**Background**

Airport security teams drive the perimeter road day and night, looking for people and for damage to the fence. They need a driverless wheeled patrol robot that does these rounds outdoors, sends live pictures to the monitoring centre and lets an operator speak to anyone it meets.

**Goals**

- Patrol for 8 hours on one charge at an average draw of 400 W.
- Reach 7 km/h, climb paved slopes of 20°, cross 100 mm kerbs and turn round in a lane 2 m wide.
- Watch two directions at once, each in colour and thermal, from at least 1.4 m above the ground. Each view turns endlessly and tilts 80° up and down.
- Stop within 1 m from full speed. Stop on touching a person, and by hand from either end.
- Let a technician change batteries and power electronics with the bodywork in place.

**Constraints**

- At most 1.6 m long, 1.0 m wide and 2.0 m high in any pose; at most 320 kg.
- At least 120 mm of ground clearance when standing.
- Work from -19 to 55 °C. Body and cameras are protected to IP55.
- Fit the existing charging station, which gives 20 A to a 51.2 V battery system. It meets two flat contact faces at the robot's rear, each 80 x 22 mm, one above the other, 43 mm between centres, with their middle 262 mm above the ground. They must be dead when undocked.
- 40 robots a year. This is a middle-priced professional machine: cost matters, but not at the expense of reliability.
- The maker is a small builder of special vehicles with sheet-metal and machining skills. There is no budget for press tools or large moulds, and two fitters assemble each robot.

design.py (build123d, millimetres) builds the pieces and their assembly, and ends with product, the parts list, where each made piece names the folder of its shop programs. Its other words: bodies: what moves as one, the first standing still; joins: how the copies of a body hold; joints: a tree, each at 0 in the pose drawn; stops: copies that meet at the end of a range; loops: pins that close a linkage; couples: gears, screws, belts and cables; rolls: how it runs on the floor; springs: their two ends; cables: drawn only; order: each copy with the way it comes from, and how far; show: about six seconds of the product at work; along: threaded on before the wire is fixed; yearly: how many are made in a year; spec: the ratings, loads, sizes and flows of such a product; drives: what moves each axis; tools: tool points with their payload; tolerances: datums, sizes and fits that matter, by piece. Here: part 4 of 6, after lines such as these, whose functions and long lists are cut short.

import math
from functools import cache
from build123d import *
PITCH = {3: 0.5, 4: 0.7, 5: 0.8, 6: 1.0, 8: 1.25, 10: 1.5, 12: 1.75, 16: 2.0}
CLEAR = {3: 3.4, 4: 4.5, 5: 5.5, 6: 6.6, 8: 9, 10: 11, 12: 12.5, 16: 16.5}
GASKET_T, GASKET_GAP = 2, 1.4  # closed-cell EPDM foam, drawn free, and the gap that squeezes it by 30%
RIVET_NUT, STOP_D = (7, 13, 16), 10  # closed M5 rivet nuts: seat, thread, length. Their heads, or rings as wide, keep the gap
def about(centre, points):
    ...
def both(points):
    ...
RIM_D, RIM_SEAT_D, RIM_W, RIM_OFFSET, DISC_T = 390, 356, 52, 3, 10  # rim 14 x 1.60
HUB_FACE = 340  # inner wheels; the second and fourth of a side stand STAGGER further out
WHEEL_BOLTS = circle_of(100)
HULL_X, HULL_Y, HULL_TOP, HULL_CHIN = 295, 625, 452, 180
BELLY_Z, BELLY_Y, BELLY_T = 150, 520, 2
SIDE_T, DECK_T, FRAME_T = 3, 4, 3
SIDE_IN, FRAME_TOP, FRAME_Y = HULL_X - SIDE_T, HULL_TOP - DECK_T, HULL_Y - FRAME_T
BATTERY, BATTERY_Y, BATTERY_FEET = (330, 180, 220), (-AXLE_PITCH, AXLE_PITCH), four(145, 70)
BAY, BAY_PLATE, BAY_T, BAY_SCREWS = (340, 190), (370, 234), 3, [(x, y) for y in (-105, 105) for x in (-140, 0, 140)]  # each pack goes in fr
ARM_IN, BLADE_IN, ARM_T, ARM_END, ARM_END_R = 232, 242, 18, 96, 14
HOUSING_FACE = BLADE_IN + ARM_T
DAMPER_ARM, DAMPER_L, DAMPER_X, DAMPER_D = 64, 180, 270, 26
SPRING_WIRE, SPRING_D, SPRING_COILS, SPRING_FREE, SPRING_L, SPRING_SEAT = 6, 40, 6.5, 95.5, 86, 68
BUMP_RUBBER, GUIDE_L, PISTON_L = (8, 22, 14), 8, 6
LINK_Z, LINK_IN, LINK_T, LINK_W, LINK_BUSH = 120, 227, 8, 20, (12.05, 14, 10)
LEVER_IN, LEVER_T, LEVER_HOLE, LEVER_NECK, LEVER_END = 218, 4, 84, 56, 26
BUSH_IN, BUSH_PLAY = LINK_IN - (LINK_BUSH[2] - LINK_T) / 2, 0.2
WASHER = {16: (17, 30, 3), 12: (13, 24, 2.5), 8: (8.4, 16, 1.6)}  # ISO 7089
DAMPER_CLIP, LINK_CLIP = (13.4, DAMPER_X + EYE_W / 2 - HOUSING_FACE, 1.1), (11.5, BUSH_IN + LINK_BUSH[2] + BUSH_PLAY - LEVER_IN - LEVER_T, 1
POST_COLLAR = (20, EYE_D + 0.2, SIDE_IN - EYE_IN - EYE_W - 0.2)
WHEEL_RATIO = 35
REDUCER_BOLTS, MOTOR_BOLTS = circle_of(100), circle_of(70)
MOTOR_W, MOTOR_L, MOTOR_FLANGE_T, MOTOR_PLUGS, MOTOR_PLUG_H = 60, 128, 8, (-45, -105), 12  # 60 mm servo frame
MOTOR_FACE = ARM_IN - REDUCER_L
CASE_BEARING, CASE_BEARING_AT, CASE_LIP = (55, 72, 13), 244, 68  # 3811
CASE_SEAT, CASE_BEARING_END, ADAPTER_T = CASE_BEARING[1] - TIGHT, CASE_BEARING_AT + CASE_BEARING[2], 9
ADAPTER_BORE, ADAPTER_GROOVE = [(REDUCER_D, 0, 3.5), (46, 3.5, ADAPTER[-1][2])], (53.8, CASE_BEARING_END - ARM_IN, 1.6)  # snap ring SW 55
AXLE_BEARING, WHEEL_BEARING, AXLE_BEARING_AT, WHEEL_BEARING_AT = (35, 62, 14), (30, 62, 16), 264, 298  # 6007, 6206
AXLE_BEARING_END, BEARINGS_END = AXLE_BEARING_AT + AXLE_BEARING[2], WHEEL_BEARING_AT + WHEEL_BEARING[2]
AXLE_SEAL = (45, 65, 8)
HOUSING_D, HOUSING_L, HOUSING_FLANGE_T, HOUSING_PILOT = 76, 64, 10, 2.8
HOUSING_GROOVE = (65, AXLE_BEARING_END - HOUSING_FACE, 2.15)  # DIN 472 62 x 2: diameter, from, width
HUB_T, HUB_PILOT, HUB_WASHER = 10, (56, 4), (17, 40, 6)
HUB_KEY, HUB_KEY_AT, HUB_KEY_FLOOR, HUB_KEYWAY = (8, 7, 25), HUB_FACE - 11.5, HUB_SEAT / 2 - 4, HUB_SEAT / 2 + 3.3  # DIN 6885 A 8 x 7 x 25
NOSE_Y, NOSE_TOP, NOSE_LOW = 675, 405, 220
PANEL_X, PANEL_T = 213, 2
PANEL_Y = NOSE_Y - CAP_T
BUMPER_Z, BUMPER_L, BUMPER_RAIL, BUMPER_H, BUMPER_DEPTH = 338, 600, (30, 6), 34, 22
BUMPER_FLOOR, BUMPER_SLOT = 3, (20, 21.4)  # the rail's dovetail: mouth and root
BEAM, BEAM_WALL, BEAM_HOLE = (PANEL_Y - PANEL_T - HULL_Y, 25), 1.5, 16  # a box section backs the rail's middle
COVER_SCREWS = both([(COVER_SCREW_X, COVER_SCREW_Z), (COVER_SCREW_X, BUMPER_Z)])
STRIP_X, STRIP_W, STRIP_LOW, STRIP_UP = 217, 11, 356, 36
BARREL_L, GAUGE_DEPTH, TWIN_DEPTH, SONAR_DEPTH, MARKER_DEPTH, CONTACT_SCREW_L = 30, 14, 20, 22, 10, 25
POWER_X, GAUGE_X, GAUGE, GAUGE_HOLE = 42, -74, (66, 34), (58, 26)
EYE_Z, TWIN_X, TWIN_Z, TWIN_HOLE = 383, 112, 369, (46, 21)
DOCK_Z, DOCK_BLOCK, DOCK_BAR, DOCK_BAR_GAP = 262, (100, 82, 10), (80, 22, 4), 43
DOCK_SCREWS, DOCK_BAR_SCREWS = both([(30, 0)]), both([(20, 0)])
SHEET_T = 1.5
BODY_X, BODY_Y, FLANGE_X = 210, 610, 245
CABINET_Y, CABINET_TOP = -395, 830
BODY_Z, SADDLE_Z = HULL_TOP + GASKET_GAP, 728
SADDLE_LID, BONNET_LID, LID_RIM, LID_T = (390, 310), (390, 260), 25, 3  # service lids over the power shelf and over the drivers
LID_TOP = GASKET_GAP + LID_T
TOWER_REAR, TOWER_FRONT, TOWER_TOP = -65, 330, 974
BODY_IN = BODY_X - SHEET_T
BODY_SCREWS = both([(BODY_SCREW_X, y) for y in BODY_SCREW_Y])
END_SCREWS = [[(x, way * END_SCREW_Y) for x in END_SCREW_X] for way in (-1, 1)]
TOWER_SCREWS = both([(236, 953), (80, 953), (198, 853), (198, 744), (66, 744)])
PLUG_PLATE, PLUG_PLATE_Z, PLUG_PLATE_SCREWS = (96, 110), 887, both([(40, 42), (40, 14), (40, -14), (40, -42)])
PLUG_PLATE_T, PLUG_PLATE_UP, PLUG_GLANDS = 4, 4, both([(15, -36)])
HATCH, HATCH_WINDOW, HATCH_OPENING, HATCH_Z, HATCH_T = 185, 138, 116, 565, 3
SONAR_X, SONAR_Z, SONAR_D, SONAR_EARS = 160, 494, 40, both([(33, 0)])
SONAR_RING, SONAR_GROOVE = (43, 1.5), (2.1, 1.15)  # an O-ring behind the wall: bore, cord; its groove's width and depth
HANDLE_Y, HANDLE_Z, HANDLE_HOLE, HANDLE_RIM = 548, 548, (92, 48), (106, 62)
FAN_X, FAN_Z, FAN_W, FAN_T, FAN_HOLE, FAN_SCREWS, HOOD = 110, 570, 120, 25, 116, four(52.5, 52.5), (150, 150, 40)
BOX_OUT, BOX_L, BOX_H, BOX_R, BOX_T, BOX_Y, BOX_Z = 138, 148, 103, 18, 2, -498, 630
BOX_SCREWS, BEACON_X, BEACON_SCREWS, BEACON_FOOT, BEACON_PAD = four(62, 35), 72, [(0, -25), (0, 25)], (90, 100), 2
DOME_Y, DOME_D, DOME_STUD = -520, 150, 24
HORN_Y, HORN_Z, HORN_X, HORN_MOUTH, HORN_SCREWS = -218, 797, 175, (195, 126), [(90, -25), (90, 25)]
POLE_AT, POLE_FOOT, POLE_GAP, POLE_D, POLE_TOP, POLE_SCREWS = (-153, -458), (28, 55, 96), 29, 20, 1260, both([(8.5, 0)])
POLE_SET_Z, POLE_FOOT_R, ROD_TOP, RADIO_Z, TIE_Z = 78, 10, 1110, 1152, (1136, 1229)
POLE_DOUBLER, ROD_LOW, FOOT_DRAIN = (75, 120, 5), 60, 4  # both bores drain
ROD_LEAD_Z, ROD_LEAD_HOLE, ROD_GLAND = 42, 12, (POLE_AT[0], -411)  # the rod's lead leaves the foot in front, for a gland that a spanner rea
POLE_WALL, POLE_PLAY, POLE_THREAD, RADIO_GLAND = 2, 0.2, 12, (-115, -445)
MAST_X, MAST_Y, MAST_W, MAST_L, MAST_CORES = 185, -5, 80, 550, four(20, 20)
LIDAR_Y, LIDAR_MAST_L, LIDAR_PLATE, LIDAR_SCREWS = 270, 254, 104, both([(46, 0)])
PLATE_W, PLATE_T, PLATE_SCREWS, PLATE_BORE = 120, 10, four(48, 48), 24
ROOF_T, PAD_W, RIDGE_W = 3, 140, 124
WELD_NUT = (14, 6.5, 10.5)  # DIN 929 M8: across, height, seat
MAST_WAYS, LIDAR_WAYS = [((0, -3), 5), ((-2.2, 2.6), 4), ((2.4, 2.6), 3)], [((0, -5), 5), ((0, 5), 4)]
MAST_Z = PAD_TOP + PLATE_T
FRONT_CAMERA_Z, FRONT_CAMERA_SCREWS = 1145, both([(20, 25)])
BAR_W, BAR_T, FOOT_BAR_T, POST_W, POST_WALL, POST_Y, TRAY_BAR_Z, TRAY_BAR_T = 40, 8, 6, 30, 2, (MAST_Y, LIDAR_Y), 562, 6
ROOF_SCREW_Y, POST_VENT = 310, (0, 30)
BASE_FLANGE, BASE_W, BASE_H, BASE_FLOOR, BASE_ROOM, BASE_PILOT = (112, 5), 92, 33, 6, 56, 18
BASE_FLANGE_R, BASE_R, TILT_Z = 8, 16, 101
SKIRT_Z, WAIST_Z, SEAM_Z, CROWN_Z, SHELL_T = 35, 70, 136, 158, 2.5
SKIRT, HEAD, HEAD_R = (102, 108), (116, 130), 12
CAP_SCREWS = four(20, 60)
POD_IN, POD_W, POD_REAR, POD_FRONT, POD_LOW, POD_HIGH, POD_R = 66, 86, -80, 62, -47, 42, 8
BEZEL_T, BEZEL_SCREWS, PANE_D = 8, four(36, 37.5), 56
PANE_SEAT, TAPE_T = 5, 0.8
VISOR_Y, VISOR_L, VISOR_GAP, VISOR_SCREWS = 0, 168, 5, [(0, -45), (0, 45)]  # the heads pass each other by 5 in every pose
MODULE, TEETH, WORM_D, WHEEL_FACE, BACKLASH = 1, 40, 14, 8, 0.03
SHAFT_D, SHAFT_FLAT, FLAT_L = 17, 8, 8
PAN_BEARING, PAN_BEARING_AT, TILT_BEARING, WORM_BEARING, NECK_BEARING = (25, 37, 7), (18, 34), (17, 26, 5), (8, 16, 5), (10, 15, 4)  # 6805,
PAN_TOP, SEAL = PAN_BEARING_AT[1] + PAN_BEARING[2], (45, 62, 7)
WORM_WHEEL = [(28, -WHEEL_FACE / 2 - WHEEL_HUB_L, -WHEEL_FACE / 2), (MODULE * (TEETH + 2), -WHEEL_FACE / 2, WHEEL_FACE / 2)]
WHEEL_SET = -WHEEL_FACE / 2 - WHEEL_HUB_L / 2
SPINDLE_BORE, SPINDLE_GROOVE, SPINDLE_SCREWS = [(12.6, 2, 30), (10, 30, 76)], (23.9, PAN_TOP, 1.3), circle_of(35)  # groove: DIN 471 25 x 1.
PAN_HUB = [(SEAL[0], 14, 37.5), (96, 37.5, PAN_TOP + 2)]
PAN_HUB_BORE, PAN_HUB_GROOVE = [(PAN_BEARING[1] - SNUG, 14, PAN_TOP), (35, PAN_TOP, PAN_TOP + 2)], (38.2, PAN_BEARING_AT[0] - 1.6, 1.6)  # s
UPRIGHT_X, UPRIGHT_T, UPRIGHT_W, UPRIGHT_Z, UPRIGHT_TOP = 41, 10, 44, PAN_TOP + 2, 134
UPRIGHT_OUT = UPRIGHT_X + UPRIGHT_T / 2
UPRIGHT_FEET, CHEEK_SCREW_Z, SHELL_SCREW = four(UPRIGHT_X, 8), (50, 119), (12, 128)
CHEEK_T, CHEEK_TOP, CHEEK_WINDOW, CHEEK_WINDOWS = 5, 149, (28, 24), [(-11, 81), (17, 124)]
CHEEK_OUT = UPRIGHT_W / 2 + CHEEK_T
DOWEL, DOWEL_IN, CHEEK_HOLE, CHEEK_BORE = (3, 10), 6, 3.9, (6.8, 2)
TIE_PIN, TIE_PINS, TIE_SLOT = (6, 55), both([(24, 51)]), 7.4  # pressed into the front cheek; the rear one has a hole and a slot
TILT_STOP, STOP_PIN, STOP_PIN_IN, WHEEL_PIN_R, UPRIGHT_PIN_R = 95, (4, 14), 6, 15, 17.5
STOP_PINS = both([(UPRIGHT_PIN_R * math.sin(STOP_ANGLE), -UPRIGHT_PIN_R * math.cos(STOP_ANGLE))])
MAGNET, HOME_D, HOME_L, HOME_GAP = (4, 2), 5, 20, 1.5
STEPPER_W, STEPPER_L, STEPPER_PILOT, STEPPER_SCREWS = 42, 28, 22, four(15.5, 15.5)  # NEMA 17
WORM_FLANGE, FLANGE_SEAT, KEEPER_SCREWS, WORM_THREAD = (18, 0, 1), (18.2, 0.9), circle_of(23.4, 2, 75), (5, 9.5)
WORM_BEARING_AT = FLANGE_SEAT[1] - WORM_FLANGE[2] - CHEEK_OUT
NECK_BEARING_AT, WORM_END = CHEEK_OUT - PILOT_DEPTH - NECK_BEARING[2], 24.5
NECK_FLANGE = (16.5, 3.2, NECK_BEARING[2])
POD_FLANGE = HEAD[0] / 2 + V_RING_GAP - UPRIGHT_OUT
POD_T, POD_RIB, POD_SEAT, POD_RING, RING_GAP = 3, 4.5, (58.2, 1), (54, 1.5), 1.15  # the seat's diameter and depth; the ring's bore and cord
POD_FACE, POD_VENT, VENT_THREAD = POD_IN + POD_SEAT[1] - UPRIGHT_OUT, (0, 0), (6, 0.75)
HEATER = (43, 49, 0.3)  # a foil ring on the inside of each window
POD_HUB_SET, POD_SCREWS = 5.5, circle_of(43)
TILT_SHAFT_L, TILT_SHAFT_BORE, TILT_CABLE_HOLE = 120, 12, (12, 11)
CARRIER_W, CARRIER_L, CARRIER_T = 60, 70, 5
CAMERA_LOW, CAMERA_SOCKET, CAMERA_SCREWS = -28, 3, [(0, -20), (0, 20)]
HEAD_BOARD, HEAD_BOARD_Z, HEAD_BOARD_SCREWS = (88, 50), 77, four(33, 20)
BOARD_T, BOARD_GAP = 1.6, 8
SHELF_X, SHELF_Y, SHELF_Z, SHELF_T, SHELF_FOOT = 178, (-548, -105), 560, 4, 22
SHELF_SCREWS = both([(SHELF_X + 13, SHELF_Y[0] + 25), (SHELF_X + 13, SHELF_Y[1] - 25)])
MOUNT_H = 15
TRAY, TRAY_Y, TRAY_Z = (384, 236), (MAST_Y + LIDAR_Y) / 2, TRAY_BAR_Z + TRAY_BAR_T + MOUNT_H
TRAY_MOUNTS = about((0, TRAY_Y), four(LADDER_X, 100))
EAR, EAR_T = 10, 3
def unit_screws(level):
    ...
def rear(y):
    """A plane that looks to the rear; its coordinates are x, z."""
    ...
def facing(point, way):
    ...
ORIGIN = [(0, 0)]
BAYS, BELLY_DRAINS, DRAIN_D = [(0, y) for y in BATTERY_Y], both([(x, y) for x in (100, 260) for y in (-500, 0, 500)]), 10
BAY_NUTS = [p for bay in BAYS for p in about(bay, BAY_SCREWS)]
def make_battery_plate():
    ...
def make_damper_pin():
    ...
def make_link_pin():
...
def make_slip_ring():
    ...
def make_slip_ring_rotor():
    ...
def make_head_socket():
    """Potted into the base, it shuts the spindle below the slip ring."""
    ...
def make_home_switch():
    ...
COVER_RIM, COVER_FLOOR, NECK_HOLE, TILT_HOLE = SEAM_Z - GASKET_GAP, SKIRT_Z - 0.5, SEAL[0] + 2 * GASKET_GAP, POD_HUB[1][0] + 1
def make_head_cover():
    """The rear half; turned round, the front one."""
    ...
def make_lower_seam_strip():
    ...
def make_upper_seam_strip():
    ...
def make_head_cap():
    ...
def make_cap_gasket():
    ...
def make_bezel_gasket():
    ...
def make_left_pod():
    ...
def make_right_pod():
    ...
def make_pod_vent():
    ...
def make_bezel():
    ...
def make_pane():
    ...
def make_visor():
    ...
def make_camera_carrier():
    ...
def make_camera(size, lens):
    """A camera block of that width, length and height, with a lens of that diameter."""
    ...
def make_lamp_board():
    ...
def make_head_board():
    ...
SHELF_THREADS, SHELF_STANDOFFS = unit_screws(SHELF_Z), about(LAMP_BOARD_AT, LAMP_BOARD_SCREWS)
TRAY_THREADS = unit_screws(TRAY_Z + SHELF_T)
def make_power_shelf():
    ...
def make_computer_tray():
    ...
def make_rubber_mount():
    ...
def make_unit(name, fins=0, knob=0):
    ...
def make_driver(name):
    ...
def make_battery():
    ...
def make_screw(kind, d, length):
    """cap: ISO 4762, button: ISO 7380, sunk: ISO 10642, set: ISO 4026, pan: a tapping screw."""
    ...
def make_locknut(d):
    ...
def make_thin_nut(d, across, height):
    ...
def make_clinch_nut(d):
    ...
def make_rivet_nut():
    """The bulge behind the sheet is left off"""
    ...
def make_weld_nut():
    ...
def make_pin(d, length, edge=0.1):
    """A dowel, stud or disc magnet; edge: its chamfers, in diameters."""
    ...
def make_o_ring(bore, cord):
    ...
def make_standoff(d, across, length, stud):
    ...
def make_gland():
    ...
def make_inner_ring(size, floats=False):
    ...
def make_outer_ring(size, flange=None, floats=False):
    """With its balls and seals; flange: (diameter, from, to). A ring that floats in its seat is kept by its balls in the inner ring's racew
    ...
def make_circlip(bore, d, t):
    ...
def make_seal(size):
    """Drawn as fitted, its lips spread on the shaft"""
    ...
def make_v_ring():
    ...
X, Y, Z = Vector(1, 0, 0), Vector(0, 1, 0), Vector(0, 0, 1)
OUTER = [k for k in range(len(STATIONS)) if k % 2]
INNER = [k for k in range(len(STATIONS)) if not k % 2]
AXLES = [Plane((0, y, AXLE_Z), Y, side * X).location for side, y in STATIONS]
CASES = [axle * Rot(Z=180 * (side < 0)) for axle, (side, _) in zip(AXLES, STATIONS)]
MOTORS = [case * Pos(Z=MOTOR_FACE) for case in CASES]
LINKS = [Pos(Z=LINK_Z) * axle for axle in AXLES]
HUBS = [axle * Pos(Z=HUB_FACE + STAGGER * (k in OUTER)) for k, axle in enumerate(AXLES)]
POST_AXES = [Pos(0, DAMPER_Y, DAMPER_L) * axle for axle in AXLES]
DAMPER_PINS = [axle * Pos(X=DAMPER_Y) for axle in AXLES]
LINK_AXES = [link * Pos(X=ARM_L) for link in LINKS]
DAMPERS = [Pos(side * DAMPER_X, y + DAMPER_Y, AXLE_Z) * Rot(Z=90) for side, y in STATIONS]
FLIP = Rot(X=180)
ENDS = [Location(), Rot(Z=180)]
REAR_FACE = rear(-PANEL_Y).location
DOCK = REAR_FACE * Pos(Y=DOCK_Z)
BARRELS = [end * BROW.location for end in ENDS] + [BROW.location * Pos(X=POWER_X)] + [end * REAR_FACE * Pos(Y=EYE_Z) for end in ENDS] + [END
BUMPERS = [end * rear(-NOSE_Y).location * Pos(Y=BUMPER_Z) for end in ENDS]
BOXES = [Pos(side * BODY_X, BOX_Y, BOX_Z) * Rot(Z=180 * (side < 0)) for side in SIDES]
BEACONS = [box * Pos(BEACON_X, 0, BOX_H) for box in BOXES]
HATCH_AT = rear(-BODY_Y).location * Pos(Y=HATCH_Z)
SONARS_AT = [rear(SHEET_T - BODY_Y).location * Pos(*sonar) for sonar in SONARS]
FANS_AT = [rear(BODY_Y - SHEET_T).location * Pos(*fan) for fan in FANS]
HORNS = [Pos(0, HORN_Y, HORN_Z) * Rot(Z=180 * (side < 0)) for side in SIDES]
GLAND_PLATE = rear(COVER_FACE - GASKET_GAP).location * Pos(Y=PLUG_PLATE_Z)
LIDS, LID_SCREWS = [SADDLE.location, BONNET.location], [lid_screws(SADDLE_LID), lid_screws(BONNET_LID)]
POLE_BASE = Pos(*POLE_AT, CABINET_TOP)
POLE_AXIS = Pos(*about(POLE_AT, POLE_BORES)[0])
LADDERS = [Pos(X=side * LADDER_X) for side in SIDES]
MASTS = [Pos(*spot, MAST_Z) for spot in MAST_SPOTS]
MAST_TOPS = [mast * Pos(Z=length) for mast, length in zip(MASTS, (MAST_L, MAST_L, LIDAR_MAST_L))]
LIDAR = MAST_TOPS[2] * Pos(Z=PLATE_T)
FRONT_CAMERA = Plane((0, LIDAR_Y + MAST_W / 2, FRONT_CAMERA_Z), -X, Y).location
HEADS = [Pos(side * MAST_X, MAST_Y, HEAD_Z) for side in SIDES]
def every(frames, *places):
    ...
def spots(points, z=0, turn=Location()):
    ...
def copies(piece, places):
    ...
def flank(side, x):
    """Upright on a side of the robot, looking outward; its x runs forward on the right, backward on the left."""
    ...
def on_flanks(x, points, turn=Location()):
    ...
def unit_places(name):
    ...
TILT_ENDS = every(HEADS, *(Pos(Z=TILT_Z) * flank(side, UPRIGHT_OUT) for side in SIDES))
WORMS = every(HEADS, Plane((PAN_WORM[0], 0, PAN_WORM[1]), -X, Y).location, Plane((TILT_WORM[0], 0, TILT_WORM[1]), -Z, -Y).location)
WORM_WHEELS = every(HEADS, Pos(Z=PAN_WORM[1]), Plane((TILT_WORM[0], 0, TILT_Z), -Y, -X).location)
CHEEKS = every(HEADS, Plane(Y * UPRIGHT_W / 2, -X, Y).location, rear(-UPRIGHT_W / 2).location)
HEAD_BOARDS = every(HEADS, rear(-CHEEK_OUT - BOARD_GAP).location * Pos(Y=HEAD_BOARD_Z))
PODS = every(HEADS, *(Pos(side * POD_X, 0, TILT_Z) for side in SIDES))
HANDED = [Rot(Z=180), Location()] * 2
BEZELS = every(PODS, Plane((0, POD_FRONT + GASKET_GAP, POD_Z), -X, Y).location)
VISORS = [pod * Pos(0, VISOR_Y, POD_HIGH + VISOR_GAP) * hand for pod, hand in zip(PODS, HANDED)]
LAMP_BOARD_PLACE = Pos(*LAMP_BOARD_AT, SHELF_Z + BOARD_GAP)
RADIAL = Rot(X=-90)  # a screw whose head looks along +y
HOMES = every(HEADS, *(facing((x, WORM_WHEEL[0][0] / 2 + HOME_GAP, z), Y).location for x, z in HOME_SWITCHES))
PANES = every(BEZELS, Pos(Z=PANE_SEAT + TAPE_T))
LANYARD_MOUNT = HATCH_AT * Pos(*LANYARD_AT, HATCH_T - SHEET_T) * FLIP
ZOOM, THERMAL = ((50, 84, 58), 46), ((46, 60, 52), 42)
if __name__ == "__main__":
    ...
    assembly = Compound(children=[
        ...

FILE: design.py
        *copies(make_post_collar(), every(POST_AXES, Pos(Z=SIDE_IN - POST_COLLAR[2]))),  # Post collar
        *copies(make_screw("button", 8, 16), every(POST_AXES, Pos(Z=HULL_X))),  # Damper post screw, thread lock
        *copies(make_screw("button", 6, 12), every(LINK_AXES, Pos(Z=HULL_X))),  # Link post screw, thread lock
        *copies(make_damper_rod(), DAMPERS),  # Damper rod
        *copies(make_damper_body(), DAMPERS),  # Damper body
        *copies(make_ring(*BUMP_RUBBER), every(DAMPERS, Pos(Z=SPRING_SEAT))),  # Bump rubber
        *copies(make_spring(), every(DAMPERS, Pos(Z=SPRING_SEAT))),  # Spring
        *copies(make_spring_collar(), every(DAMPERS, Pos(Z=SPRING_SEAT + SPRING_L))),  # Spring collar
        *copies(make_damper_pin(), every(DAMPER_PINS, Pos(Z=HOUSING_FACE))),  # Damper pin
        *copies(make_ring(*WASHER[12]), every(DAMPER_PINS, Pos(Z=BLADE_IN) * FLIP)),  # Damper washer
        *copies(make_locknut(12), every(DAMPER_PINS, Pos(Z=BLADE_IN - WASHER[12][2]) * FLIP)),  # Damper nut
        *copies(make_circlip(DAMPER_CLIP[0], 18, 1), every(DAMPER_PINS, Pos(Z=HOUSING_FACE + DAMPER_CLIP[1] + 0.1))),  # Damper circlip
        *copies(make_torque_lever(), every(CASES, Pos(Z=LEVER_IN))),  # Torque lever
        *copies(make_torque_link(), every(LINKS, Pos(Z=LINK_IN))),  # Torque link
        *copies(make_ring(*LINK_BUSH), every(LINKS, *spots(LINK_EYES, BUSH_IN))),  # Link bush
        *copies(make_link_pin(), every(LINKS, Pos(Z=LEVER_IN + LEVER_T))),  # Link pin
        *copies(make_ring(*WASHER[8]), every(LINKS, Pos(Z=LEVER_IN) * FLIP)),  # Link washer
        *copies(make_locknut(8), every(LINKS, Pos(Z=LEVER_IN - WASHER[8][2]) * FLIP)),  # Link nut
        *copies(make_circlip(LINK_CLIP[0], 15, 1), every(LINKS, Pos(Z=LEVER_IN + LEVER_T + LINK_CLIP[1] + 0.1))),  # Link circlip

        *copies(make_axle_housing(), every(AXLES, Pos(Z=HOUSING_FACE))),  # Axle housing
        *copies(make_screw("cap", 6, 25), every(AXLES, *spots(REDUCER_BOLTS, HOUSING_FACE + HOUSING_FLANGE_T))),  # Housing screw, thread lock
        *copies(make_reducer_adapter(), every(AXLES, Pos(Z=ARM_IN))),  # Reducer adapter
        *copies(make_inner_ring(CASE_BEARING), every(AXLES, Pos(Z=CASE_BEARING_AT))),  # Adapter bearing inner ring
        *copies(make_outer_ring(CASE_BEARING), every(AXLES, Pos(Z=CASE_BEARING_AT))),  # Adapter bearing outer ring
        *copies(make_circlip(ADAPTER_GROOVE[0], 58.4, 1.5), every(AXLES, Pos(Z=CASE_BEARING_END))),  # Adapter circlip
        *copies(make_inner_ring(AXLE_BEARING), every(AXLES, Pos(Z=AXLE_BEARING_AT))),  # Axle bearing inner ring
        *copies(make_outer_ring(AXLE_BEARING), every(AXLES, Pos(Z=AXLE_BEARING_AT))),  # Axle bearing outer ring
        *copies(make_circlip(55, HOUSING_GROOVE[0], 2), every(AXLES, Pos(Z=AXLE_BEARING_END))),  # Housing circlip
        *copies(make_axle_spacer(), every(AXLES, Pos(Z=AXLE_BEARING_END))),  # Axle spacer
        *copies(make_inner_ring(WHEEL_BEARING, floats=True), every(AXLES, Pos(Z=WHEEL_BEARING_AT))),  # Wheel bearing inner ring
        *copies(make_outer_ring(WHEEL_BEARING, floats=True), every(AXLES, Pos(Z=WHEEL_BEARING_AT))),  # Wheel bearing outer ring
        *copies(make_seal(AXLE_SEAL), every(AXLES, Pos(Z=HOUSING_FACE + HOUSING_L - AXLE_SEAL[2]))),  # Axle seal
        *copies(make_short_axle(), every([AXLES[k] for k in INNER], Pos(Z=AXLE_BEARING_AT))),  # Short axle
        *copies(make_long_axle(), every([AXLES[k] for k in OUTER], Pos(Z=AXLE_BEARING_AT))),  # Long axle
        *copies(make_axle_sleeve(), every([AXLES[k] for k in OUTER], Pos(Z=BEARINGS_END))),  # Axle sleeve
        *copies(make_reducer(), every(AXLES, Pos(Z=ARM_IN))),  # Reducer case
        *copies(make_reducer_input(), every(AXLES, Pos(Z=ARM_IN))),  # Reducer input
        *copies(make_reducer_output(), every(AXLES, Pos(Z=ARM_IN))),  # Reducer output
        *copies(make_screw("cap", 6, 22), every(AXLES, *spots(REDUCER_BOLTS, LEVER_IN, FLIP))),  # Reducer screw, thread lock
        *copies(make_wheel_motor(), MOTORS),  # Wheel motor
        *copies(make_wheel_rotor(), every(AXLES, Pos(Z=MOTOR_FACE))),  # Wheel rotor
        *copies(make_screw("cap", 4, 16), every(MOTORS, *spots(MOTOR_BOLTS, -MOTOR_FLANGE_T, FLIP))),  # Motor screw, thread lock
        *copies(make_key(), every(HUBS, Pos(HUB_KEY_FLOOR, 0, HUB_KEY_AT - HUB_FACE))),  # Hub key
        *copies(make_hub(), HUBS),  # Hub
        *copies(make_ring(*HUB_WASHER), every(HUBS, Pos(Z=HUB_PILOT[1]))),  # Hub washer
        *copies(make_locknut(16), every(HUBS, Pos(Z=HUB_PILOT[1] + HUB_WASHER[2]))),  # Hub nut
        *copies(make_rim(), every(HUBS, Pos(Z=-RIM_OFFSET))),  # Rim
        *copies(make_tyre(), every(HUBS, Pos(Z=-RIM_OFFSET))),  # Tyre
        *copies(make_wheel_bolt(), every(HUBS, *spots(WHEEL_BOLTS, DISC_T))),  # Wheel bolt

        *copies(make_standoff(4, 8, PANEL_Y - PANEL_T - HULL_Y, 6), every(ENDS, *every([rear(-HULL_Y).location], *spots(COVER_SCREWS)))),  # Cover standoff
        make_rear_panel(),  # Rear panel-1
        ENDS[1] * make_front_panel(),  # Front panel-1
        *copies(make_left_corner_cap(), ENDS),  # Left corner cap
        *copies(make_right_corner_cap(), ENDS),  # Right corner cap
        *copies(make_screw("button", 4, 12), every(ENDS, *every([rear(-NOSE_Y).location], *spots(COVER_SCREWS[::2])))),  # Corner screw
        *copies(make_light_strip(), every(ENDS, Pos(X=-STRIP_X), Pos(X=STRIP_X))),  # Light strip
        *copies(make_bumper_rail(), BUMPERS),  # Bumper rail
        *copies(make_screw("sunk", 4, 16), every(BUMPERS, *spots(BUMPER_SCREWS, BUMPER_FLOOR))),  # Bumper screw
        *copies(make_screw("pan", 2.9, 13), every(BUMPERS, *spots(BUMPER_STOPS, BUMPER_FLOOR))),  # Bumper stop screw
        *copies(make_bumper_edge(), every(BUMPERS, Pos(Z=BUMPER_RAIL[1]))),  # Bumper edge
        *copies(make_stop_button(), BARRELS[:2]),  # Emergency stop button
        BARRELS[2] * make_power_button(),  # Power button-1
        *copies(make_end_camera(), BARRELS[3:5]),  # End camera
        BARRELS[5] * make_brake_key(),  # Brake key-1
        *copies(make_thin_nut(22, 27, 4), every(BARRELS, Pos(Z=-PANEL_T) * FLIP)),  # Ring nut
        *copies(make_twin_sonar(), every(ENDS, *every([REAR_FACE], *spots(both([(TWIN_X, TWIN_Z)]))))),  # Twin sonar
        BROW.location * Pos(X=GAUGE_X) * make_gauge(),  # Battery gauge-1
        DOCK * make_contact_block(),  # Contact block-1
        *copies(make_contact_bar(), every([DOCK], *spots(DOCK_BARS, DOCK_BLOCK[2]))),  # Contact bar
        *copies(make_screw("sunk", 5, CONTACT_SCREW_L), every(every([DOCK], *spots(DOCK_BARS)), *spots(DOCK_BAR_SCREWS, DOCK_BLOCK[2] + DOCK_BAR[2]))),  # Contact screw
        *copies(make_locknut(5), every(every([DOCK], *spots(DOCK_BARS)), *spots(DOCK_BAR_SCREWS, 0, FLIP))),  # Contact nut
        *copies(make_screw("button", 5, 20), every([DOCK], *spots(DOCK_SCREWS, DOCK_BLOCK[2]))),  # Block screw
        *copies(make_locknut(5), every([DOCK], *spots(DOCK_SCREWS, -PANEL_T, FLIP))),  # Block nut

        *copies(make_battery(), spots(BAYS, BELLY_Z)),  # Battery
        *copies(make_battery_plate(), spots(BAYS, BELLY_Z - BAY_T)),  # Battery plate
        *copies(make_screw("button", 6, 12), every(spots(BAYS), *spots(BATTERY_FEET, BELLY_Z - BAY_T, FLIP))),  # Battery screw, thread lock
        *copies(make_clinch_nut(6), spots(BAY_NUTS, BELLY_Z + BELLY_T)),  # Bay nut
        *copies(make_screw("button", 6, 12), spots(BAY_NUTS, BELLY_Z - BAY_T, FLIP)),  # Bay screw, thread lock
        *copies(make_driver("Servo driver"), unit_places("Servo driver")),  # Servo driver
        *copies(make_driver("Brake chopper"), unit_places("Brake chopper")),  # Brake chopper
        *copies(make_screw("button", 4, 8), spots(unit_screws(HULL_TOP), HULL_TOP + EAR_T)),  # Driver screw
        make_power_shelf(),  # Power shelf-1
        *copies(make_screw("button", 4, 8), spots(SHELF_SCREWS, HULL_TOP + SHELF_T)),  # Shelf screw
        *copies(make_unit("Isolator", knob=36), unit_places("Isolator")),  # Isolator
        *copies(make_unit("Brake switch", knob=18), unit_places("Brake switch")),  # Brake switch
        *copies(make_unit("Power relay"), unit_places("Power relay")),  # Power relay
        *copies(make_unit("Charge inlet"), unit_places("Charge inlet")),  # Charge inlet
        *copies(make_unit("Main fuse"), unit_places("Main fuse")),  # Main fuse
        *copies(make_unit("Contactor"), unit_places("Contactor")),  # Contactor
        *copies(make_unit("Bus bar"), unit_places("Bus bar")),  # Bus bar
        *copies(make_unit("Converter 24 V", 9), unit_places("Converter 24 V")),  # Converter 24 V
        *copies(make_unit("Converter 12 V", 9), unit_places("Converter 12 V")),  # Converter 12 V
        *copies(make_unit("Safety relay"), unit_places("Safety relay")),  # Safety relay
        *copies(make_unit("Amplifier", 9), unit_places("Amplifier")),  # Amplifier
        *copies(make_unit("Branch fuses"), unit_places("Branch fuses")),  # Branch fuses
        *copies(make_unit("Head fuses"), unit_places("Head fuses")),  # Head fuses
        *copies(make_screw("button", 4, 8), spots(SHELF_THREADS, SHELF_Z + EAR_T) + spots(TRAY_THREADS, TRAY_Z + SHELF_T + EAR_T)),  # Unit screw, thread lock
        LAMP_BOARD_PLACE * make_lamp_board(),  # Lamp board-1
        *copies(make_head_board(), HEAD_BOARDS),  # Head board
        *copies(make_standoff(3, 5, BOARD_GAP, 4), every(HEAD_BOARDS, *spots(HEAD_BOARD_SCREWS, -BOARD_GAP)) + spots(SHELF_STANDOFFS, SHELF_Z)),  # Board standoff
        *copies(make_screw("button", 3, 6), every(HEAD_BOARDS, *spots(HEAD_BOARD_SCREWS, BOARD_T)) + spots(SHELF_STANDOFFS, SHELF_Z + BOARD_GAP + BOARD_T)),  # Board screw
        *copies(make_foot_bar(), every(LADDERS, Pos(Z=HULL_TOP))),  # Foot bar
        *copies(make_mast_post(), every(LADDERS, *spots([(0, y) for y in POST_Y], POST_Z))),  # Mast post
        *copies(make_tray_bar(), every(LADDERS, Pos(0, TRAY_Y, TRAY_BAR_Z))),  # Tray bar
        *copies(make_head_bar(), every(LADDERS, Pos(Z=HEAD_BAR_Z))),  # Head bar
        *copies(make_roof_shim(), every(LADDERS, Pos(Z=HEAD_BAR_Z + BAR_T))),  # Roof shim
        *copies(make_rubber_mount(), spots(TRAY_MOUNTS, TRAY_Z - MOUNT_H)),  # Rubber mount
        Pos(Z=TRAY_Z) * make_computer_tray(),  # Computer tray-1
        *copies(make_screw("button", 5, 10), spots(TRAY_MOUNTS, TRAY_Z + SHELF_T)),  # Tray screw, thread lock
        *copies(make_unit("Computer", 13), unit_places("Computer")),  # Computer
        *copies(make_unit("Network switch"), unit_places("Network switch")),  # Network switch
        *copies(make_unit("Inertial unit"), unit_places("Inertial unit")),  # Inertial unit

        make_body_back(),  # Body back-1
        make_left_body_side(),  # Left body side-1
        make_right_body_side(),  # Right body side-1
        make_body_front(),  # Body front-1
        make_tower_wall(),  # Tower wall-1
        *copies(make_screw("button", 5, 16), spots(BODY_SCREWS, BODY_Z + SHEET_T)),  # Body screw, thread lock
        Pos(Z=HULL_TOP) * make_body_gasket(),  # Body gasket-1
        *copies(make_ring(CLEAR[5], STOP_D, GASKET_GAP), spots(BODY_SCREWS, HULL_TOP)),  # Body spacer
        *copies(make_rivet_nut(), spots(END_SCREWS[0] + END_SCREWS[1], BODY_Z, FLIP)),  # End nut
        *copies(make_screw("button", 5, 16), spots(END_SCREWS[0] + END_SCREWS[1], FRAME_TOP, FLIP)),  # End screw, thread lock
        *copies(make_rivet_nut(), [lid * spot for lid, points in zip(LIDS, LID_SCREWS) for spot in spots(points)]),  # Lid nut
        LIDS[0] * Pos(Z=GASKET_GAP - GASKET_T) * make_saddle_gasket(),  # Saddle gasket-1
        LIDS[1] * Pos(Z=GASKET_GAP - GASKET_T) * make_lid_gasket(),  # Lid gasket-1
        LIDS[0] * Pos(Z=GASKET_GAP) * make_saddle_lid(),  # Saddle lid-1
        LIDS[1] * Pos(Z=GASKET_GAP) * make_bonnet_lid(),  # Bonnet lid-1
        *copies(make_screw("button", 5, 12), [lid * spot for lid, points in zip(LIDS, LID_SCREWS) for spot in spots(points, LID_TOP)]),  # Lid screw, thread lock
        *copies(make_rivet_nut(), every([rear(TOWER_REAR).location], *spots(TOWER_SCREWS))),  # Tower nut
        make_tower_cover(),  # Tower cover-1
        make_tower_gasket(),  # Tower gasket-1
        *copies(make_clinch_nut(3), every([GLAND_PLATE], *spots(PLUG_PLATE_SCREWS, -GASKET_GAP - LID_T, FLIP))),  # Gland plate nut
        GLAND_PLATE * Pos(Z=-GASKET_T) * make_gland_gasket(),  # Gland gasket-1
        *copies(make_screw("button", 5, 12), every([rear(COVER_FACE).location], *spots(TOWER_SCREWS))),  # Tower screw, thread lock
        GLAND_PLATE * make_gland_plate(),  # Gland plate-1
        *copies(make_screw("button", 3, 12), every([GLAND_PLATE], *spots(PLUG_PLATE_SCREWS, PLUG_PLATE_T))),  # Gland plate screw
        *copies(make_gland(), every([GLAND_PLATE], *spots(PLUG_GLANDS, PLUG_PLATE_T)) + spots([RADIO_GLAND, ROD_GLAND], CABINET_TOP)),  # Cable gland
        Pos(*RADIO_GLAND, CABINET_TOP - SHEET_T) * FLIP * make_thin_nut(12, 17, 5),  # Gland nut-1
        HATCH_AT * make_hatch_frame(),  # Hatch frame-1
        HATCH_AT * make_hatch_magnet(),  # Hatch magnet-1
        HATCH_AT * Pos(Z=HATCH_T - SHEET_T) * make_hatch_panel(),  # Hatch panel-1
        LANYARD_MOUNT * make_lanyard_mount(),  # Lanyard mount-1
        *copies(make_sonar(), SONARS_AT),  # Round sonar
        *copies(make_o_ring(*SONAR_RING), every(SONARS_AT, Pos(Z=SONAR_RING[1] / 2 - SONAR_GROOVE[1]))),  # Sonar O-ring
        *copies(make_screw("button", 4, 8), every(SONARS_AT, *spots(SONAR_EARS, SHEET_T))),  # Sonar screw
        *copies(make_handle(), on_flanks(BODY_X + GASKET_GAP, [(HANDLE_Y, HANDLE_Z)])),  # Recessed grip
        *copies(make_grip_gasket(), on_flanks(BODY_X + GASKET_GAP - GASKET_T, [(HANDLE_Y, HANDLE_Z)])),  # Grip gasket
        *copies(make_fan(), FANS_AT),  # Fan
        *copies(make_fan_hood(), every(FANS_AT, Pos(Z=-SHEET_T) * Rot(Y=180))),  # Fan hood
        *copies(make_screw("cap", 4, 35), every(FANS_AT, *spots(FAN_SCREWS, FAN_T))),  # Fan screw
        *copies(make_exhaust_filter(), on_flanks(BODY_X, [VENT_AT])),  # Exhaust filter
        *copies(make_side_box(), BOXES),  # Side box
        *copies(make_side_box_lid(), every(BOXES, Pos(Z=BOX_H - BOX_T))),  # Side box lid
        *copies(make_side_box_floor(), BOXES),  # Side box floor
        *copies(make_clinch_nut(4), on_flanks(BODY_X + BOX_T, about(BOX_MIDDLE, BOX_SCREWS))),  # Box nut
        *copies(make_screw("button", 4, 8), on_flanks(BODY_IN, about(BOX_MIDDLE, BOX_SCREWS), FLIP)),  # Box screw, thread lock
        *copies(make_beacon_base(), BEACONS),  # Beacon base
        *copies(make_beacon_pad(), BEACONS),  # Beacon pad
        *copies(make_beacon_lens(), every(BEACONS, Pos(Z=22))),  # Beacon lens
        *copies(make_screw("button", 4, 12), every(BEACONS, *spots(BEACON_SCREWS, -BOX_T, FLIP))),  # Beacon screw
        Pos(0, DOME_Y, CABINET_TOP) * make_dome(),  # Satellite antenna-1
        Pos(0, DOME_Y, CABINET_TOP - SHEET_T) * FLIP * make_locknut(16),  # Antenna nut-1
        *copies(make_horn(), HORNS),  # Horn loudspeaker
        *copies(make_screw("button", 6, 12), every(HORNS, *spots(HORN_SCREWS, HORN_FOOT - LID_T, FLIP))),  # Horn screw, thread lock
        POLE_BASE * make_pole_foot(),  # Pole foot-1
        Pos(Z=CABINET_TOP - SHEET_T - POLE_DOUBLER[2]) * make_pole_doubler(),  # Pole doubler-1
        *copies(make_screw("button", 5, 16), every([POLE_BASE], *spots(POLE_SCREWS, -SHEET_T - POLE_DOUBLER[2], FLIP))),  # Pole screw, thread lock
        *copies(make_screw("set", 4, 5), every([POLE_BASE], *(Pos(POLE_D / 2 + 5, y, POLE_SET_Z) * Rot(Y=90) for _, y in POLE_BORES))),  # Pole set screw, thread lock
        POLE_AXIS * Pos(Z=CABINET_TOP) * make_pole(),  # Pole-1
        POLE_AXIS * Pos(Z=POLE_TOP) * make_pole_plug(),  # Pole plug-1
        POLE_BASE * Pos(*POLE_BORES[1]) * make_rod_antenna(),  # Rod antenna-1
        POLE_AXIS * Pos(Z=RADIO_Z) * make_radio(),  # Radio panel-1
        POLE_AXIS * Pos(Z=TIE_Z[0]) * make_tie(15),  # Lower cable tie-1
        POLE_AXIS * Pos(Z=TIE_Z[1]) * make_tie(80),  # Upper cable tie-1

        Pos(Z=TOWER_TOP - ROOF_T) * make_tower_roof(),  # Tower roof-1
        *copies(make_weld_nut(), spots(ROOF_THREADS, TOWER_TOP - ROOF_T, FLIP)),  # Roof nut
        *copies(make_screw("button", 8, 16), every(LADDERS, Pos(0, ROOF_SCREW_Y, TOWER_TOP))),  # Roof screw, thread lock
        *copies(make_mast_pad(), [Pos(*spot, TOWER_TOP) * hand for spot, hand in zip(MAST_SPOTS[:2], HANDED)]),  # Mast pad
        Pos(0, LIDAR_Y, TOWER_TOP) * make_roof_ridge(),  # Roof ridge-1

        *copies(make_foot_plate(), every(MASTS, FLIP)),  # Foot plate
        *copies(make_mast_plug(MAST_WAYS), MASTS[:2]),  # Mast plug
        MASTS[2] * make_mast_plug(LIDAR_WAYS),  # Lidar mast plug-1
        *copies(make_screw("cap", 8, 35), spots(ROOF_THREADS, MAST_Z)),  # Foot screw, thread lock
        *copies(make_screw("cap", 8, 40), every(LADDERS, *spots(HEAD_BAR_THREADS[:2], MAST_Z))),  # Head bar screw, thread lock
        *copies(make_mast(), MASTS[:2]),  # Mast
        MASTS[2] * make_lidar_mast(),  # Lidar mast-1
        *copies(make_screw("sunk", 8, 25), every(MASTS, *spots(MAST_CORES, -PLATE_T, FLIP)) + every(MAST_TOPS, *spots(MAST_CORES, PLATE_T))),  # Mast screw, thread lock
        *copies(make_head_plate(), MAST_TOPS[:2]),  # Head plate
        MAST_TOPS[2] * make_lidar_plate(),  # Lidar plate-1
        LIDAR * make_lidar(),  # Lidar base-1
        LIDAR * Pos(Z=23) * make_lidar_window(),  # Lidar window-1
        LIDAR * Pos(Z=69) * make_lidar_cap(),  # Lidar cap-1
        *copies(make_screw("cap", 4, 16), every([LIDAR], *spots(LIDAR_SCREWS, -PLATE_T, FLIP))),  # Lidar screw
        FRONT_CAMERA * make_front_camera(),  # Front camera-1
        *copies(make_slot_nut(), every([FRONT_CAMERA], *spots(FRONT_CAMERA_SCREWS))),  # Slot nut
        *copies(make_screw("button", 5, 12), every([FRONT_CAMERA], *spots(FRONT_CAMERA_SCREWS, 4))),  # Front camera screw

        *copies(make_head_base(), HEADS),  # Head base
        *copies(make_screw("cap", 6, 12), every(HEADS, *spots(PLATE_SCREWS, BASE_FLANGE[1]))),  # Base screw, thread lock
        *copies(make_pan_spindle(), HEADS),  # Pan spindle
        *copies(make_screw("sunk", 4, 12), every(HEADS, *spots(SPINDLE_SCREWS, 0, FLIP))),  # Spindle screw
        *copies(make_slip_ring(), HEADS),  # Slip ring
        *copies(make_slip_ring_rotor(), HEADS),  # Slip ring rotor
        *copies(make_head_socket(), HEADS),  # Head socket
        *copies(make_seal(SEAL), every(HEADS, Pos(Z=BASE_H - SEAL[2]))),  # Pan seal
        *copies(make_pan_hub(), HEADS),  # Pan hub
        *copies(make_inner_ring(PAN_BEARING), every(HEADS, *(Pos(Z=z) for z in PAN_BEARING_AT))),  # Pan bearing inner ring
        *copies(make_outer_ring(PAN_BEARING), every(HEADS, *(Pos(Z=z) for z in PAN_BEARING_AT))),  # Pan bearing outer ring
        *copies(make_pan_spacer(), every(HEADS, Pos(Z=PAN_BEARING_AT[0] + PAN_BEARING[2]))),  # Pan spacer
        *copies(make_circlip(33.6, PAN_HUB_GROOVE[0], 1.5), every(HEADS, Pos(Z=PAN_BEARING_AT[0] - 1.5))),  # Hub circlip
        *copies(make_circlip(SPINDLE_GROOVE[0], 29, 1.2), every(HEADS, Pos(Z=PAN_TOP))),  # Spindle circlip
        *copies(make_upright(), every(TILT_ENDS, Pos(Z=-UPRIGHT_T / 2))),  # Upright
        *copies(make_screw("sunk", 4, 16), every(HEADS, *spots(UPRIGHT_FEET, PAN_HUB[1][1], FLIP))),  # Upright screw
        *copies(make_pin(*DOWEL), every(HEADS, *spots(HUB_DOWELS, UPRIGHT_Z + DOWEL_IN, FLIP))),  # Foot dowel
        *copies(make_pin(*TIE_PIN), every(CHEEKS[::2], *spots(TIE_PINS, CHEEK_T, FLIP))),  # Tie pin
        *copies(make_pin(*STOP_PIN), every(TILT_ENDS[::2], *spots(STOP_PINS, STOP_PIN_IN - UPRIGHT_T, FLIP))),  # Stop pin
        *copies(make_inner_ring(TILT_BEARING), every(TILT_ENDS, FLIP)),  # Tilt bearing inner ring
        *copies(make_outer_ring(TILT_BEARING), every(TILT_ENDS, FLIP)),  # Tilt bearing outer ring
        *copies(make_tilt_shaft(), every(HEADS, Pos(Z=TILT_Z) * flank(1, 0))),  # Tilt shaft
        *copies(make_shaft_bush(), every(HEADS, Pos(TILT_CABLE_HOLE[0], 0, TILT_Z + SHAFT_D / 2))),  # Shaft bush
        *copies(make_worm_wheel(), WORM_WHEELS),  # Worm wheel
        *copies(make_screw("set", 4, 6), every(WORM_WHEELS, Pos(0, SHAFT_FLAT + 6, WHEEL_SET) * RADIAL)),  # Wheel set screw, thread lock
        *copies(make_pin(*STOP_PIN), every(WORM_WHEELS[1::2], Pos(0, -WHEEL_PIN_R, WHEEL_FACE / 2 - STOP_PIN_IN))),  # Wheel pin
        *copies(make_pin(*MAGNET, 0.04), every(WORM_WHEELS, facing((MAGNET[1] + 0.2 - WORM_WHEEL[0][0] / 2, 0, WHEEL_SET), -X).location)),  # Home magnet
        *copies(make_home_switch(), HOMES),  # Home switch
        *copies(make_front_cheek(), CHEEKS[::2]),  # Front cheek
        *copies(make_rear_cheek(), CHEEKS[1::2]),  # Rear cheek
        *copies(make_screw("button", 3, 10), every(CHEEKS, *spots(CHEEK_SCREWS, CHEEK_T - CHEEK_BORE[1]))),  # Cheek screw, thread lock
        *copies(make_inner_ring(WORM_BEARING), every(WORMS, Pos(Z=WORM_BEARING_AT))),  # Worm bearing inner ring
        *copies(make_outer_ring(WORM_BEARING, WORM_FLANGE), every(WORMS, Pos(Z=WORM_BEARING_AT))),  # Worm bearing outer ring
        *copies(make_screw("button", 4, 5), [plate * spot for k, plate in enumerate(CHEEKS) for spot in spots(cheek_holes(k % 2 == 0)["keepers"], -WORM_BEARING_AT - UPRIGHT_W / 2)]),  # Keeper screw, thread lock
        *copies(make_screw("button", 5, 8), every(WORMS, Pos(Z=WORM_BEARING_AT) * FLIP)),  # Worm end screw, thread lock
        *copies(make_worm(), WORMS),  # Worm
        *copies(make_inner_ring(NECK_BEARING), every(WORMS, Pos(Z=NECK_BEARING_AT))),  # Neck bearing inner ring
        *copies(make_outer_ring(NECK_BEARING, NECK_FLANGE), every(WORMS, Pos(Z=NECK_BEARING_AT))),  # Neck bearing outer ring
        *copies(make_stepper(), every(WORMS, Pos(Z=CHEEK_OUT))),  # Stepper
        *copies(make_stepper_rotor(), every(WORMS, Pos(Z=CHEEK_OUT))),  # Stepper rotor
        *copies(make_screw("cap", 3, 30), every(WORMS, *spots(STEPPER_SCREWS, CHEEK_OUT + STEPPER_L - 2.5))),  # Stepper screw
        *copies(make_head_cover(), every(HEADS, *ENDS)),  # Head cover
        *copies(make_lower_seam_strip(), every(HEADS, *ENDS)),  # Lower seam strip
        *copies(make_upper_seam_strip(), every(HEADS, *ENDS)),  # Upper seam strip
        *copies(make_ring(SEAL[0], SEAL[0] + 2 * GASKET_T, PAN_HUB[1][1] - COVER_FLOOR), every(HEADS, Pos(Z=COVER_FLOOR))),  # Neck strip
        *copies(make_screw("cap", 3, 12), every(TILT_ENDS, *spots(both([(SHELL_SCREW[0], SHELL_SCREW[1] - TILT_Z)]), 3))),  # Head cover screw
        *copies(make_head_cap(), HEADS),  # Head cap
        *copies(make_cap_gasket(), every(HEADS, Pos(Z=SEAM_Z - GASKET_T))),  # Cap gasket
        *copies(make_screw("pan", 2.9, 13), every(HEADS, *spots(CAP_SCREWS, SEAM_Z + 4))),  # Head cap screw
        *copies(make_pod_hub(), TILT_ENDS),  # Pod hub
        *copies(make_screw("set", 4, 5), every(TILT_ENDS, Pos(0, SHAFT_FLAT + 5, POD_HUB_SET) * RADIAL)),  # Pod set screw, thread lock
        *copies(make_v_ring(), every(TILT_ENDS, Pos(Z=HEAD[0] / 2 - UPRIGHT_OUT))),  # V-ring
        *copies(make_o_ring(*POD_RING), every(TILT_ENDS, Pos(Z=POD_FACE - RING_GAP + POD_RING[1] / 2))),  # Pod O-ring
        *copies(make_screw("button", 3, 10), every(TILT_ENDS, *spots(POD_SCREWS, POD_FLANGE, FLIP))),  # Pod screw, thread lock
        *copies(make_left_pod(), PODS[::2]),  # Left pod
        *copies(make_right_pod(), PODS[1::2]),  # Right pod
        *copies(make_pod_vent(), every(PODS, Pos(*POD_VENT, POD_LOW))),  # Pod vent
        *copies(make_camera_carrier(), [pod * hand for pod, hand in zip(PODS, HANDED)]),  # Camera carrier
        *copies(make_camera(*THERMAL), PODS[::2]),  # Thermal camera
        *copies(make_camera(*ZOOM), PODS[1::2]),  # Zoom camera
        *copies(make_screw("button", 3, 10), every(PODS, *spots(CAMERA_SCREWS, CAMERA_LOW - CARRIER_T, FLIP))),  # Camera screw
        *copies(make_bezel(), BEZELS),  # Bezel
        *copies(make_bezel_gasket(), every(BEZELS, Pos(Z=-GASKET_T))),  # Bezel gasket
        *copies(make_ring(PANE_D - 6, PANE_D, TAPE_T), every(BEZELS, Pos(Z=PANE_SEAT))),  # Window tape
        *copies(make_pane(), PANES[::2]),  # Thermal window
        *copies(make_pane(), PANES[1::2]),  # Camera window
        *copies(make_ring(*HEATER), every(PANES, FLIP)),  # Window heater
        *copies(make_screw("cap", 3, 12), every(BEZELS, *spots(BEZEL_SCREWS, 4))),  # Bezel screw
        *copies(make_visor(), VISORS),  # Visor
        *copies(make_screw("button", 3, 6), every(VISORS, *spots(VISOR_SCREWS, SHEET_T))),  # Visor screw
    ])


# ======== The product ========
BLUE, DARK, GREY, WHITE = "#10407c paint", "#33393f paint", "#a4abb0 paint", "#e4e4e0 paint"
STEEL, SHEET, ALU, ALU_SHEET = "mild steel S235", "steel DC01", "aluminium 6061-T6", "aluminium 5052-H32"
MADE = {
    "Belly": (STEEL, DARK), "Battery plate": (ALU_SHEET, DARK), "Web": (STEEL, DARK), "Bulkhead": (STEEL, DARK), "Cross bar": (STEEL, DARK), "Rail": (STEEL, DARK),
    "Rib": (STEEL, DARK), "Bumper beam": (STEEL, DARK), "Jack pad": (STEEL, DARK), "Tow eye": (STEEL, DARK),
    "Side plate": (ALU_SHEET, DARK), "Deck": (ALU_SHEET, DARK),
    "Pivot pin": ("steel C45", "zinc steel"), "Pivot spacer": (STEEL, "zinc steel"), "Pivot collar": (STEEL, "zinc steel"),
    "Damper post": ("alloy steel 42CrMo4", "zinc steel"), "Damper pin": ("alloy steel 42CrMo4", "zinc steel"), "Link pin": ("steel C45", "zinc steel"),
    "Post collar": ("acetal (POM)", "black plastic"), "Swing arm": (ALU, "aluminium"),
    "Link post": ("steel C45", "zinc steel"), "Link sleeve": (ALU, "aluminium"), "Torque link": (ALU, "aluminium"), "Torque lever": (STEEL, "zinc steel"),
    "Reducer adapter": (ALU, "aluminium"), "Spring": ("spring steel", "#c0281e paint"),
    "Axle housing": (ALU, "aluminium"), "Axle spacer": (STEEL, "zinc steel"), "Axle sleeve": ("steel C45", "zinc steel"),
    "Short axle": ("alloy steel 42CrMo4", "zinc steel"), "Long axle": ("alloy steel 42CrMo4", "zinc steel"), "Hub": ("steel C45", "zinc steel"),
    "Rear panel": (ALU_SHEET, DARK), "Front panel": (ALU_SHEET, DARK), "Left corner cap": ("PA12", GREY), "Right corner cap": ("PA12", GREY),
    "Bumper rail": ("aluminium 6063-T6", "black paint"), "Contact block": ("phenolic laminate", "black plastic"), "Contact bar": ("brass C260", "nickel"),
    "Power shelf": (ALU_SHEET, "aluminium"), "Computer tray": (ALU_SHEET, "aluminium"),
    "Lamp board": ("FR4", "green plastic"), "Head board": ("FR4", "green plastic"),
    "Foot bar": (STEEL, DARK), "Mast post": (STEEL, DARK), "Tray bar": (STEEL, DARK), "Head bar": (STEEL, DARK), "Roof shim": (ALU_SHEET, "aluminium"),
    "Body back": (SHEET, BLUE), "Left body side": (SHEET, BLUE), "Right body side": (SHEET, BLUE), "Body front": (SHEET, BLUE),
    "Tower wall": (SHEET, BLUE), "Tower cover": (ALU_SHEET, BLUE), "Gland plate": (ALU_SHEET, "black paint"),
    "Hatch frame": (ALU_SHEET, WHITE), "Hatch panel": (ALU_SHEET, WHITE), "Side box": (SHEET, WHITE), "Side box lid": (SHEET, WHITE), "Side box floor": (SHEET, WHITE),
    "Pole foot": (ALU, "aluminium"), "Pole": (ALU, "#666d75 paint"),
    "Tower roof": (SHEET, BLUE), "Mast pad": (ALU, BLUE), "Roof ridge": (ALU, BLUE),
    "Foot plate": (ALU, "aluminium"), "Head plate": (ALU, "aluminium"), "Lidar plate": (ALU, "aluminium"),
    "Mast": ("aluminium 6063-T6", "aluminium"), "Lidar mast": ("aluminium 6063-T6", "aluminium"),
    "Head base": (ALU, WHITE), "Pan spindle": ("stainless steel 303", "stainless steel"), "Pan hub": (ALU, "aluminium"), "Pan spacer": (ALU, "aluminium"),
    "Upright": (ALU, "aluminium"), "Front cheek": (ALU, "aluminium"), "Rear cheek": (ALU, "aluminium"),
    "Tilt shaft": ("stainless steel 303", "stainless steel"), "Pod hub": (ALU, "aluminium"),
    "Worm": ("alloy steel 42CrMo4", "steel"), "Worm wheel": ("phosphor bronze", "bronze"),
    "Head cover": ("PA12", WHITE), "Head cap": ("PA12", WHITE), "Left pod": ("aluminium A356", WHITE), "Right pod": ("aluminium A356", WHITE), "Bezel": ("PA12", WHITE),
    "Camera carrier": ("aluminium 6063-T6", "aluminium"), "Visor": (ALU_SHEET, WHITE),
    "Saddle lid": (ALU_SHEET, BLUE), "Bonnet lid": (ALU_SHEET, BLUE), "Pole doubler": (STEEL, BLUE),
    **{f"{name} gasket": ("foam", "black rubber") for name in ("Saddle", "Lid", "Tower", "Gland", "Grip", "Cap", "Bezel")},  # closed-cell EPDM with a self-adhesive back
}
# Outer screw heads, the pods' screws, the antenna's stud, the pole's foot, the pack plugs' flanges, the fan hoods and the plates under the masts are bedded in sealant, which isn't drawn
STANDARD = {
    "ISO7380 M3x6": ["Board screw", "Visor screw"], "ISO7380 M3x10": ["Cheek screw, thread lock", "Camera screw", "Pod screw, thread lock"], "ISO7380 M3x12": ["Gland plate screw"],
    "ISO7380 M4x5": ["Keeper screw, thread lock"], "ISO7380 M4x12": ["Corner screw", "Beacon screw"],
    "ISO7380 M4x8": ["Driver screw", "Shelf screw", "Unit screw, thread lock", "Sonar screw", "Box screw, thread lock", "Plug screw, thread lock"],
    "ISO7380 M5x8": ["Worm end screw, thread lock"], "ISO7380 M5x10": ["Tray screw, thread lock"],
    "ISO7380 M5x12": ["Front camera screw", "Tower screw, thread lock", "Lid screw, thread lock"], "ISO7380 M5x16": ["Body screw, thread lock", "End screw, thread lock", "Pole screw, thread lock"], "ISO7380 M5x20": ["Block screw"],
    "ISO7380 M8x16": ["Roof screw, thread lock", "Damper post screw, thread lock"], "ISO7380 M10x20": ["Pivot screw, thread lock"],
    "ISO7380 M6x12": ["Link post screw, thread lock", "Side screw, thread lock", "Bay screw, thread lock", "Battery screw, thread lock", "Deck screw, thread lock", "Horn screw, thread lock"],
    "ISO4762 M3x12": ["Head cover screw", "Bezel screw"], "ISO4762 M3x30": ["Stepper screw"], "ISO4762 M4x16": ["Motor screw, thread lock", "Lidar screw"], "ISO4762 M4x35": ["Fan screw"],
    "ISO4762 M6x12": ["Base screw, thread lock"], "ISO4762 M6x20": ["Foot bar screw, thread lock"], "ISO4762 M6x22": ["Reducer screw, thread lock"], "ISO4762 M6x25": ["Housing screw, thread lock"],
    "ISO4762 M8x35": ["Foot screw, thread lock"], "ISO4762 M8x40": ["Head bar screw, thread lock"],
    "ISO10642 M4x12": ["Spindle screw"], "ISO10642 M4x16": ["Upright screw", "Bumper screw"], "ISO10642 M5x25": ["Contact screw"], "ISO10642 M8x25": ["Mast screw, thread lock"],
    "ISO4026 M4x5": ["Pod set screw, thread lock", "Pole set screw, thread lock"], "ISO4026 M4x6": ["Wheel set screw, thread lock"],
    "TAPPING 2.9x13": ["Head cap screw", "Bumper stop screw"],
    "ISO7040 M5": ["Contact nut", "Block nut"], "ISO7040 M8": ["Link nut"], "ISO7040 M12": ["Post nut", "Damper nut"], "ISO7040 M16": ["Pivot nut", "Hub nut", "Antenna nut"],
    "ISO7089 M8": ["Link washer"], "ISO7089 M12": ["Post washer", "Damper washer"], "ISO7089 M16": ["Pivot washer"], "ISO2338 3x10": ["Foot dowel"], "ISO2338 4x14": ["Stop pin", "Wheel pin"], "ISO2338 6x55": ["Tie pin"],
    "CLINCH M3": ["Gland plate nut"], "CLINCH M4": ["Standoff nut", "Box nut"], "CLINCH M6": ["Bay nut", "Side nut", "Rib nut"],
    "MAGNET 4x2": ["Home magnet"], "ORING 43x1.5": ["Sonar O-ring"], "ORING 54x1.5": ["Pod O-ring"],
}


def thread(male, d, start, end, at=ORIGIN, pitch=None):
    """Threads along z."""
    return [{"male": male, "d": d, "pitch": pitch or PITCH[d], "from": [x, y, start], "to": [x, y, end]} for x, y in at]


def bought(name, finish, grams, material=None, **more):
    return {"bought": name, "finish": finish, "grams": grams, **({"material": material} if material else {}), **more}


def bearing(piece, name, grams, kind="ball"):
    return {f"{piece} bearing {ring} ring": bought(f"sealed {kind} bearing {name}", "steel", grams * share, "bearing steel 100Cr6") for ring, share in (("inner", 0.3), ("outer", 0.7))}


SERVO = "servo motor 60 mm 48 V 400 W 3000 rpm 1.27 N m with 1024-line encoder and 1.5 N m brake, IP65"
REDUCER = f"planetary reducer size 80, {WHEEL_RATIO}:1, two stages, 110 N m, splined shaft DIN 5480 W 20 x 1.25, IP65"
STEPPER = "stepper motor NEMA 17 x 28, 24 V 1 A 0.22 N m, its shaft flatted on both sides"
DAMPER, WHEEL, BEACON = "oil damper 180 x 38 with threaded body, progressive bump rubber and rebound stop", "wheel 14 x 1.60 with tubeless tyre 2.25-14", "LED beacon 24 V 3 W"
LIDAR_NAME, SLIP_RING = "lidar scanner, 16 lines, PoE 9 W", "capsule slip ring 12.5 mm, 18 ways, 2 A and Ethernet"
BARREL_THREAD = thread(True, 22, 0, -16, pitch=1.5)
BOUGHT = {
    "Marker lamp": bought("flat LED side marker 24 V 0.3 W in a rubber grommet, IP67", "#e0b040 plastic", 12, "TPU"),  # a PC lens in a TPU body
    **{f"{name} grommet": bought("slit cable grommet 34 x 4, IP66", "black rubber", 8, "rubber EPDM") for name in ("Motor", "Rear left", "Rear right", "Front")},
    **{name: bought("slit cable plug 25 x 10, IP66", "black rubber", 5, "rubber EPDM") for name in ("Mast plug", "Lidar mast plug")},
    "Body gasket": bought("self-adhesive EPDM foam strip 2 thick, laid round and punched", "black rubber", 40, "foam"),
    **{name: bought("self-adhesive EPDM foam strip 2 thick, cut to length", "black rubber", 0.2, "foam") for name in ("Lower seam strip", "Upper seam strip", "Neck strip")},
    "Body spacer": bought("spacer ring 5.5 x 10 x 1.4", "stainless steel", 0.6, "stainless steel 304"),
    **{name: bought("closed rivet nut M5, flat head", "stainless steel", 3, "stainless steel 304", threads=thread(False, 5, GASKET_GAP, GASKET_GAP - RIVET_NUT[1])) for name in ("Lid nut", "Tower nut", "End nut")},
    "Roof nut": bought("weld nut DIN 929 M8", BLUE, 6, STEEL, threads=thread(False, 8, -0.9, WELD_NUT[1])),
    "Drain plug": bought("drain plug M12 x 1.5 with one-way valve, IP66", "black plastic", 3, "PA6", threads=thread(True, 12, 0, DECK_T, pitch=1.5)),
    "Pack plug": bought("floating blind-mate plug, two poles 120 A and CAN, with leads, IP67 when mated", "black plastic", 150),
    "Lanyard mount": bought("bond-on eye 25 x 25 with a wire lanyard 1.2 x 200", "white plastic", 1.7, "PA6"),
    "Link bush": bought("polymer plain bush 12 x 14 x 10", "#55595e plastic", 0.6, "acetal (POM)"),
    "Bulkhead grommet": bought(f"rubber grommet 14 x {FRAME_T}", "black rubber", 1, "rubber EPDM"),
    "Beam grommet": bought(f"rubber grommet {BEAM_HOLE} x {BEAM_WALL}", "black rubber", 1, "rubber EPDM"),
    "Panel grommet": bought("rubber grommet 10 x 2", "black rubber", 1, "rubber EPDM"), "Wall grommet": bought("rubber grommet 10 x 1.5", "black rubber", 1, "rubber EPDM"),
    **bearing("Pivot", "6204-2RS", 106), **bearing("Axle", "6007-2RS C3", 155), **bearing("Wheel", "6206-2RS C3", 200), **bearing("Adapter", "3811-2RS", 130, "double-row angular contact ball"),
    **bearing("Pan", "6805-2RS", 22), **bearing("Tilt", "6803-2RS", 8), **bearing("Worm", "F688-2RS", 4), **bearing("Neck", "F6700-2RS", 2),
    "Damper rod": bought(DAMPER, "chrome", 110, "steel C45"), "Bump rubber": bought(DAMPER, "black rubber", 5, "rubber NBR"),
    "Damper body": bought(DAMPER, "blackened steel", 110, ALU, threads=thread(True, DAMPER_D, DAMPER_L - 50, DAMPER_L - 16, pitch=1.5)),
    "Spring collar": bought("spring collar M26 x 1.5", "aluminium", 15, ALU, threads=thread(False, DAMPER_D, 0, 8, pitch=1.5)),
    **{f"{name} circlip": bought(f"circlip {size}", "blackened steel", grams, "spring steel", flexible=True) for name, size, grams in (("Pivot", "DIN 472 47 x 1.75", 6), ("Damper", "DIN 471 14 x 1", 0.7), ("Link", "DIN 471 12 x 1", 0.5))},
    "Adapter circlip": bought("snap ring for shafts SW 55 x 1.5", "blackened steel", 4, "spring steel", flexible=True),
    "Housing circlip": bought("circlip DIN 472 62 x 2", "blackened steel", 11, "spring steel", flexible=True),
    "Hub circlip": bought("snap ring for bores SB 37 x 1.5", "blackened steel", 3, "spring steel", flexible=True),
    "Spindle circlip": bought("circlip DIN 471 25 x 1.2", "blackened steel", 2, "spring steel", flexible=True),
    "Axle seal": bought("double-lip shaft seal 45 x 65 x 8", "black rubber", 20, "rubber NBR"),
    "Pan seal": bought("double-lip shaft seal 45 x 62 x 7", "black rubber", 16, "rubber NBR"),
    "Shaft bush": bought("slit rubber cable bush 11", "black rubber", 0.2, "rubber EPDM"),
    "V-ring": bought("V-ring seal V-25A", "black rubber", 2, "rubber EPDM"),
